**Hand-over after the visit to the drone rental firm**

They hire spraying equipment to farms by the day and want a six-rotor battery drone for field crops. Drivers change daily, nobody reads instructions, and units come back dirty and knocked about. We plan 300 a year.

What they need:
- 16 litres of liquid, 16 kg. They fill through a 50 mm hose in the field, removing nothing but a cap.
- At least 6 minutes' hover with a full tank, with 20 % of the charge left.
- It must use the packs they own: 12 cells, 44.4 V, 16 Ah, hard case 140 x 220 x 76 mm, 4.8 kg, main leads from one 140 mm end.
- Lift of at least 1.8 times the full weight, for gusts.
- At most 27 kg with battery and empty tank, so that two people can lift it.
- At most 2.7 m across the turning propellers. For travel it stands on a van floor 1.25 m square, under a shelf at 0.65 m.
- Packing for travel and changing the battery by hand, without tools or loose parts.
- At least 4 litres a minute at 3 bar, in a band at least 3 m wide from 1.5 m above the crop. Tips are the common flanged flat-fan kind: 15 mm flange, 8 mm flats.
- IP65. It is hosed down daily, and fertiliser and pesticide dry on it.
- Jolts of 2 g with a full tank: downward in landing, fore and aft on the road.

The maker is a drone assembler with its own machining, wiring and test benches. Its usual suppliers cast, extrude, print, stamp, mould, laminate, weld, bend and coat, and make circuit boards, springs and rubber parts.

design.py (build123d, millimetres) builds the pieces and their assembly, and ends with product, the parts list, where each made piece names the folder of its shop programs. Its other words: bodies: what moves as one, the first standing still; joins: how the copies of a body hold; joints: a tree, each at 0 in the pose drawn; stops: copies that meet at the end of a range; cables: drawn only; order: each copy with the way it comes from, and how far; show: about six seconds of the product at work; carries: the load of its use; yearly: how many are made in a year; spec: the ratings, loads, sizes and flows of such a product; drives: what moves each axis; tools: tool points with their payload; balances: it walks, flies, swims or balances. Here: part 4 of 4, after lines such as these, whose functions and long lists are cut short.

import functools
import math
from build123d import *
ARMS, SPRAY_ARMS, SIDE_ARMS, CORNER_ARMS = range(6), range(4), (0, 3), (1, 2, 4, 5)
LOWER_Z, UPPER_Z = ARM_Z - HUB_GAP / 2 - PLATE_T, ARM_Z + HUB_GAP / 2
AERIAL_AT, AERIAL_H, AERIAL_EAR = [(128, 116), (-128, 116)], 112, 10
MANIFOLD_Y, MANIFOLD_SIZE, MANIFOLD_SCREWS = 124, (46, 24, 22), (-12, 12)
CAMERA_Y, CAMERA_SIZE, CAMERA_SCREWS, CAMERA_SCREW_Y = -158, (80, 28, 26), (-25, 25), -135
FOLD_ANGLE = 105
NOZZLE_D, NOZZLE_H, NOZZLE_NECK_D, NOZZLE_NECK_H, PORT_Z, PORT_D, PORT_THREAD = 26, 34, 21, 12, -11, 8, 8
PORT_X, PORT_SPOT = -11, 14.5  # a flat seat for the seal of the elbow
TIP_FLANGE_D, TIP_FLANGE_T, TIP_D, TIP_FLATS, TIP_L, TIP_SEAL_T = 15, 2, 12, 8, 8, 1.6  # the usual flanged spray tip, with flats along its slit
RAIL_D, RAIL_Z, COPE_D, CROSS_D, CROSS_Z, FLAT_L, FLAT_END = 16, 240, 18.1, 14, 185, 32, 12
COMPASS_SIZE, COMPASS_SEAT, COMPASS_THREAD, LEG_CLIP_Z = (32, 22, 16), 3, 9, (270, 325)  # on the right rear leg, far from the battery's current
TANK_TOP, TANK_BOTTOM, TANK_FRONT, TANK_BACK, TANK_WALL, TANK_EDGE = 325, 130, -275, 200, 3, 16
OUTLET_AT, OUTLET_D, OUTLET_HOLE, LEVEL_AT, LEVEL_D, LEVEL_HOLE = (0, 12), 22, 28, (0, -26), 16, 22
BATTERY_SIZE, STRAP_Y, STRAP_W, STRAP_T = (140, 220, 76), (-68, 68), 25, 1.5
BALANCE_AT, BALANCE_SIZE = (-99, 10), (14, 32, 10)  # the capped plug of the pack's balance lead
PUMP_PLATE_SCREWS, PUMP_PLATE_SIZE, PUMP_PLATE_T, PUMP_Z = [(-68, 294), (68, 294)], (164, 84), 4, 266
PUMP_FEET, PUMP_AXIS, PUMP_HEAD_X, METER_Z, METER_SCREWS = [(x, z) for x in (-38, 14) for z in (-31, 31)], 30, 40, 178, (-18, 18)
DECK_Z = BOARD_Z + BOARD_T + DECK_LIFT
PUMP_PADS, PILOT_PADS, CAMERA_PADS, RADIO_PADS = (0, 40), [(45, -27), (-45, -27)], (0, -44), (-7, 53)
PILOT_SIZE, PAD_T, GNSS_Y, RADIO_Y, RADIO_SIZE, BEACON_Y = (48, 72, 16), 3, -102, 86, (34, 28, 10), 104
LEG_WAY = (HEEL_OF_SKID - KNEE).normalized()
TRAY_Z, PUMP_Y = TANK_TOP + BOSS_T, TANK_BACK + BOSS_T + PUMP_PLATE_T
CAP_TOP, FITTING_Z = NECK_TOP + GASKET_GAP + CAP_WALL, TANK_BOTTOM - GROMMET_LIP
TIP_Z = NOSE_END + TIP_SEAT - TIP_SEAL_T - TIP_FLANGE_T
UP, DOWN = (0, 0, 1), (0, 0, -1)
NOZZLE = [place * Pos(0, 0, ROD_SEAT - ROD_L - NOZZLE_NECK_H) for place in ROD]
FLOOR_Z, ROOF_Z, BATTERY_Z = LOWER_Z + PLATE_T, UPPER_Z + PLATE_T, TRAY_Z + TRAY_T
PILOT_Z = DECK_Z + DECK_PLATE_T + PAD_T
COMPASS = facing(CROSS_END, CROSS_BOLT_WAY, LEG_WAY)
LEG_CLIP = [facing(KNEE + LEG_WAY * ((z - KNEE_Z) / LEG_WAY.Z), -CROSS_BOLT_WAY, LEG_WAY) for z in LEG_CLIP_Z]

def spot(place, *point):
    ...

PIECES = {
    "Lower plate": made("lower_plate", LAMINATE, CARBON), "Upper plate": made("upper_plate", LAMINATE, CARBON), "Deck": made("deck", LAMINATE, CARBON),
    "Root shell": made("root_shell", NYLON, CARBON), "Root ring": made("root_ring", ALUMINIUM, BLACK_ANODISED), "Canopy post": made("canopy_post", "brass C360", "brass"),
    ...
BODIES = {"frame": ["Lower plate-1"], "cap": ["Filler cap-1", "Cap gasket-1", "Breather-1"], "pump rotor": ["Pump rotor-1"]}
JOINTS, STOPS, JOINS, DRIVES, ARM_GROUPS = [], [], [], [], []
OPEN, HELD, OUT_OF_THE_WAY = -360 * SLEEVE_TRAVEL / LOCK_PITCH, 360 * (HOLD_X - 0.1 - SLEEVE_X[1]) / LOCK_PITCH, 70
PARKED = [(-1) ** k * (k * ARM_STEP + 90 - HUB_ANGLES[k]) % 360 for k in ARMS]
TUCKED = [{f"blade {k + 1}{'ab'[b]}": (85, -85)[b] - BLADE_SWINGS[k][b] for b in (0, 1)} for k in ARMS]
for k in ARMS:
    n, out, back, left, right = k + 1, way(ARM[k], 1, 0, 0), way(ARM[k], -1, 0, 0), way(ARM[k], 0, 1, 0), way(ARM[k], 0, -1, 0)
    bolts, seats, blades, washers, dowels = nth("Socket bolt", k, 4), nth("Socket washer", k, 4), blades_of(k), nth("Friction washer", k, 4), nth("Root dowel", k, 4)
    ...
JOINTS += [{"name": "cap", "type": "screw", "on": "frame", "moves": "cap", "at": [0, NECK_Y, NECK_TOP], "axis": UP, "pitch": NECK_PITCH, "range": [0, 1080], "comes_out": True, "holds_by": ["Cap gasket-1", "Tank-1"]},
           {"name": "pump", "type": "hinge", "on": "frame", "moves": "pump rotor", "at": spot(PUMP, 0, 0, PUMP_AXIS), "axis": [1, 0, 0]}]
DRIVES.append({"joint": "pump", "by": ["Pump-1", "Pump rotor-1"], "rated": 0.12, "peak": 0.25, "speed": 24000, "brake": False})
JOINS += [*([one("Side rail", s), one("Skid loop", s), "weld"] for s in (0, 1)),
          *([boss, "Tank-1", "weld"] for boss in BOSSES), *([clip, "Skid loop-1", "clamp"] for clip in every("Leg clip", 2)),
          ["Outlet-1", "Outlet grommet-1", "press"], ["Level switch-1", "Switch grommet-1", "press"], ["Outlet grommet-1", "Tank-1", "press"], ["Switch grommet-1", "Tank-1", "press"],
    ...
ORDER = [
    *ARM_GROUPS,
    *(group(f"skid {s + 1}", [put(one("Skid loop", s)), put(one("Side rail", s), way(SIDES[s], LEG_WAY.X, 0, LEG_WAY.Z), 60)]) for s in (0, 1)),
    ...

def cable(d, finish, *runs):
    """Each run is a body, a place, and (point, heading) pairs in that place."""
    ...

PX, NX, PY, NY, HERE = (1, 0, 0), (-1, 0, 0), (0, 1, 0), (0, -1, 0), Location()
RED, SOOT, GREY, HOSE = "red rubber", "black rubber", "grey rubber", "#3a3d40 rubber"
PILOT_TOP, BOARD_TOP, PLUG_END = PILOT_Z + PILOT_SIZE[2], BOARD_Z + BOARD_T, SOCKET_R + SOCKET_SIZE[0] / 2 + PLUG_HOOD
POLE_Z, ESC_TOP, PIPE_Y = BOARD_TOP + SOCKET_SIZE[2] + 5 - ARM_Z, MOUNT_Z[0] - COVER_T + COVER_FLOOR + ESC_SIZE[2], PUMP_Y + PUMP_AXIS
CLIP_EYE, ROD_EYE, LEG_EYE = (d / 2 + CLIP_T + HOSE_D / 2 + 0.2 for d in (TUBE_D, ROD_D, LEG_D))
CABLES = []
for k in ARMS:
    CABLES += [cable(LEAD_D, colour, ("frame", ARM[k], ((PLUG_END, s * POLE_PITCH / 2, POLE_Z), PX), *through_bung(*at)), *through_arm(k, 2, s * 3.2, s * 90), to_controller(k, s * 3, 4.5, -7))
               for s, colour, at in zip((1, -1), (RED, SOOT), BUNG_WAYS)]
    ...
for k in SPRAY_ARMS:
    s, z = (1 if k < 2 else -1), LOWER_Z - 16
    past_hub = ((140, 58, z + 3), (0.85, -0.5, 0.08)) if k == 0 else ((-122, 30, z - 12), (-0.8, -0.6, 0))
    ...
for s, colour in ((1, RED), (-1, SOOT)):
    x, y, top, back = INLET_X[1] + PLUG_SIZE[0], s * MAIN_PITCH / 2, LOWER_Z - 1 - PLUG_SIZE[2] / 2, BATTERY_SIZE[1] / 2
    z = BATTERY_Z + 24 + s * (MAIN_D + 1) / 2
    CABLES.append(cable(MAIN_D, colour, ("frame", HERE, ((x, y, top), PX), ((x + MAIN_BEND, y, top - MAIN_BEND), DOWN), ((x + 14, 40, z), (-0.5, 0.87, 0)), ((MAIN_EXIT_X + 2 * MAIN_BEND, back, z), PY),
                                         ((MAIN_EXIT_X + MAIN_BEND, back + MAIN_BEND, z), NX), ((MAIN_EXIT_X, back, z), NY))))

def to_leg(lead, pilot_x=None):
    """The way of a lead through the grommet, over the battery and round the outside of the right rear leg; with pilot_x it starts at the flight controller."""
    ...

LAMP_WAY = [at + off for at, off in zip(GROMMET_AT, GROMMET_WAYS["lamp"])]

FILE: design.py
CABLES += [cable(d, colour, ("frame", HERE, *points)) for d, colour, points in [
    (5, SOOT, [((*PUMP_PADS, BOARD_TOP), UP), ((0, PUMP_PADS[1] + 15, BOARD_TOP + 15), PY), ((0, PUMP_PADS[1] + 30, BOARD_TOP), DOWN), *to_leg("pump"), ((100, 212, 345), (-0.65, 0.62, -0.44)), ((50, PIPE_Y, 322), (-0.95, 0.1, -0.3)),
               ((0, PIPE_Y, PUMP_Z + 24), DOWN)]),
    (2.5, GREY, [*to_leg("meter", 11), ((98, PUMP_Y + 15, 310), (-0.2, 0.15, -1)), ((88, PUMP_Y + 19, 215), DOWN), ((PUMP_HEAD_X + 13, PUMP_Y + 19, METER_Z), NX)]),
    (2.5, GREY, [*to_leg("level", -2), ((102, PUMP_Y + 9, 310), (-0.15, 0.1, -1)), ((94, PUMP_Y + 7, 195), (0, -0.3, -1)), ((50, 60, 112), (-0.3, -1, -0.2)),
                 ((16, LEVEL_AT[1] + 4, TANK_BOTTOM - 30), (-0.9, -0.4, 0)), ((*LEVEL_AT, FITTING_Z - 14), UP)]),
    (2.5, GREY, [*to_leg("compass", 5), *((spot(place, 0, 0, -LEG_EYE), LEG_WAY) for place in LEG_CLIP[::-1]), (spot(COMPASS, -COMPASS_SIZE[0] / 2, 0, LEG_EYE), LEG_WAY)]),
    (2, GREY, [((-13, PILOT_SIZE[1] / 2, PILOT_Z + 3), PY), ((-11, 65, 478), (0.1, 0.7, -0.7)), ((*LAMP_WAY, FLOOR_Z + 3), DOWN), ((*LAMP_WAY, LOWER_Z - 1), DOWN),
               ((LAMP_WAY[0], 86, LOWER_Z - 8), PY), ((LAMP_WAY[0], BEACON_Y - 7, LOWER_Z - 6), PY)]),
    *((3, GREY, [((x, y, BOARD_TOP), UP), ((x, y, DECK_Z - 4), UP), ((s * PILOT_SIZE[0] / 2, y, PILOT_Z + 9), (-s, 0, 0))]) for s, (x, y) in zip((1, -1), PILOT_PADS)),
    (2.5, GREY, [((0, GNSS_Y + 20, ROOF_Z + 4), PY), ((0, -PILOT_SIZE[1] / 2, PILOT_Z + 10), PY)]),
    (2.5, GREY, [((0, RADIO_Y - RADIO_SIZE[1] / 2, ROOF_Z + 5), NY), ((0, PILOT_SIZE[1] / 2, PILOT_Z + 11), NY)]),
    (2.5, GREY, [((8, CAMERA_Y + CAMERA_SIZE[1] / 2, FLOOR_Z + 16), PY), ((8, -77, FLOOR_Z + 27), PY), ((7, -56, FLOOR_Z + 27), (-0.2, 1, 0)), ((*CAMERA_PADS, BOARD_TOP), DOWN)]),
    (2.5, GREY, [((RADIO_PADS[0], RADIO_Y - RADIO_SIZE[1] / 2, ROOF_Z + 8), NY), ((*RADIO_PADS, DECK_Z), DOWN), ((*RADIO_PADS, BOARD_TOP), DOWN)]),
    *((2, SOOT, [((s * 12, RADIO_Y - RADIO_SIZE[1] / 2, ROOF_Z + 5), NY), ((s * 18, 56, 493), (s * 0.6, -0.75, -0.2)), ((s * 36, 44, 486), (s * 0.85, -0.25, -0.45)), ((s * 52, 43, 472), (s * 0.7, 0.1, -0.7)),
                 ((s * 72, 52, 459), (s * 0.75, 0.6, -0.3)), ((s * 106, 92, FLOOR_Z + 2), (s * 0.68, 0.73, 0)),
                 ((s * (AERIAL_AT[0][0] - 4.1), AERIAL_AT[0][1] - 4.4, FLOOR_Z + 2), (s * 0.68, 0.73, 0))]) for s in (1, -1)),
    (6.5, SOOT, [((-BATTERY_SIZE[0] / 2, 16, 380), (-0.8, 0.55, -0.25)), ((-96, 48, 354), (-0.25, 0.1, -1)), ((BALANCE_AT[0], BALANCE_AT[1] + BALANCE_SIZE[1] / 2, TANK_TOP + BALANCE_SIZE[2] / 2), NY)]),
    (12, "white rubber", [((OUTLET_AT[0], OUTLET_AT[1] + 24, FITTING_Z - 21), PY), ((PUMP_HEAD_X, PIPE_Y - 44, FITTING_Z - 21), PY), ((PUMP_HEAD_X, PIPE_Y, METER_Z - 25), UP)]),
    (12, "white rubber", [((PUMP_HEAD_X, PIPE_Y, METER_Z + 25), UP), ((PUMP_HEAD_X, PIPE_Y, PUMP_Z - 38), UP)]),
    (8, "white rubber", [((73, PIPE_Y, PUMP_Z), PX), ((110, PIPE_Y, PUMP_Z + 37), UP), ((106, PIPE_Y - 6, 388), (-0.1, -0.15, 1)), ((68, 212, LOWER_Z - 14), (-1, -0.35, 0)), ((0, 165, LOWER_Z - 14), NY),
                         ((0, MANIFOLD_Y + 18, LOWER_Z - 14), NY)])]]

product = {
    "name": "Six-rotor crop spraying drone, 16 L",
    "yearly": 300,
    "pieces": PIECES,
    "bodies": BODIES,
    "joins": JOINS,
    "joints": JOINTS,
    "stops": STOPS,
    "drives": DRIVES,
    # The payload is the liquid in the tank.
    "tools": [{"on": "Tank-1", "at": [0, 0, RAIL_Z], "payload_kg": 16}],
    "balances": True,
    "carries": [{"on": ["Tank-1"], "newtons": 160}],
    "cables": CABLES,
    "order": ORDER,
    "show": [{"light": True, "seconds": 0.2},
             {"move": {"pump": 2880, **{f"rotor {k + 1}": 2880 + PARKED[k] for k in ARMS}}, "seconds": 3.2, "steady": True},
             {"move": {**{f"sleeve {k + 1}": OPEN for k in ARMS}, **{name: angle for pair in TUCKED for name, angle in pair.items()}}, "seconds": 1.2},
             {"move": {f"fold {k + 1}": FOLD_ANGLE for k in ARMS}, "seconds": 1.4},
             {"move": {f"sleeve {k + 1}": HELD for k in ARMS}, "seconds": 0.4}],
    # With a full tank each rotor lifts 68 N at 2810 rpm and 2.6 N m. The load is its full thrust, at 4070 rpm and 5.4 N m.
    # The loads on the tank are its liquid, battery and pump in a 2 g jolt fore and aft, and at full thrust.
    "spec": {"grams": 25700, "volts": 44.4, "watts": 5200, "ip": 65,
             "loads": [{"on": "Motor mount-1", "newtons": 140, "way": UP}, {"on": "Tank-1", "newtons": 450, "way": NY}, {"on": "Tank-1", "newtons": 520, "way": DOWN}],
             "flows": [{"of": "water", "bar": 3, "in": spot(NOZZLE[0], PORT_X - 10, 0, PORT_Z + 12), "out": spot(NOZZLE[0], 0, 0, TIP_Z - TIP_L + 3), "bore": 1}]},
}
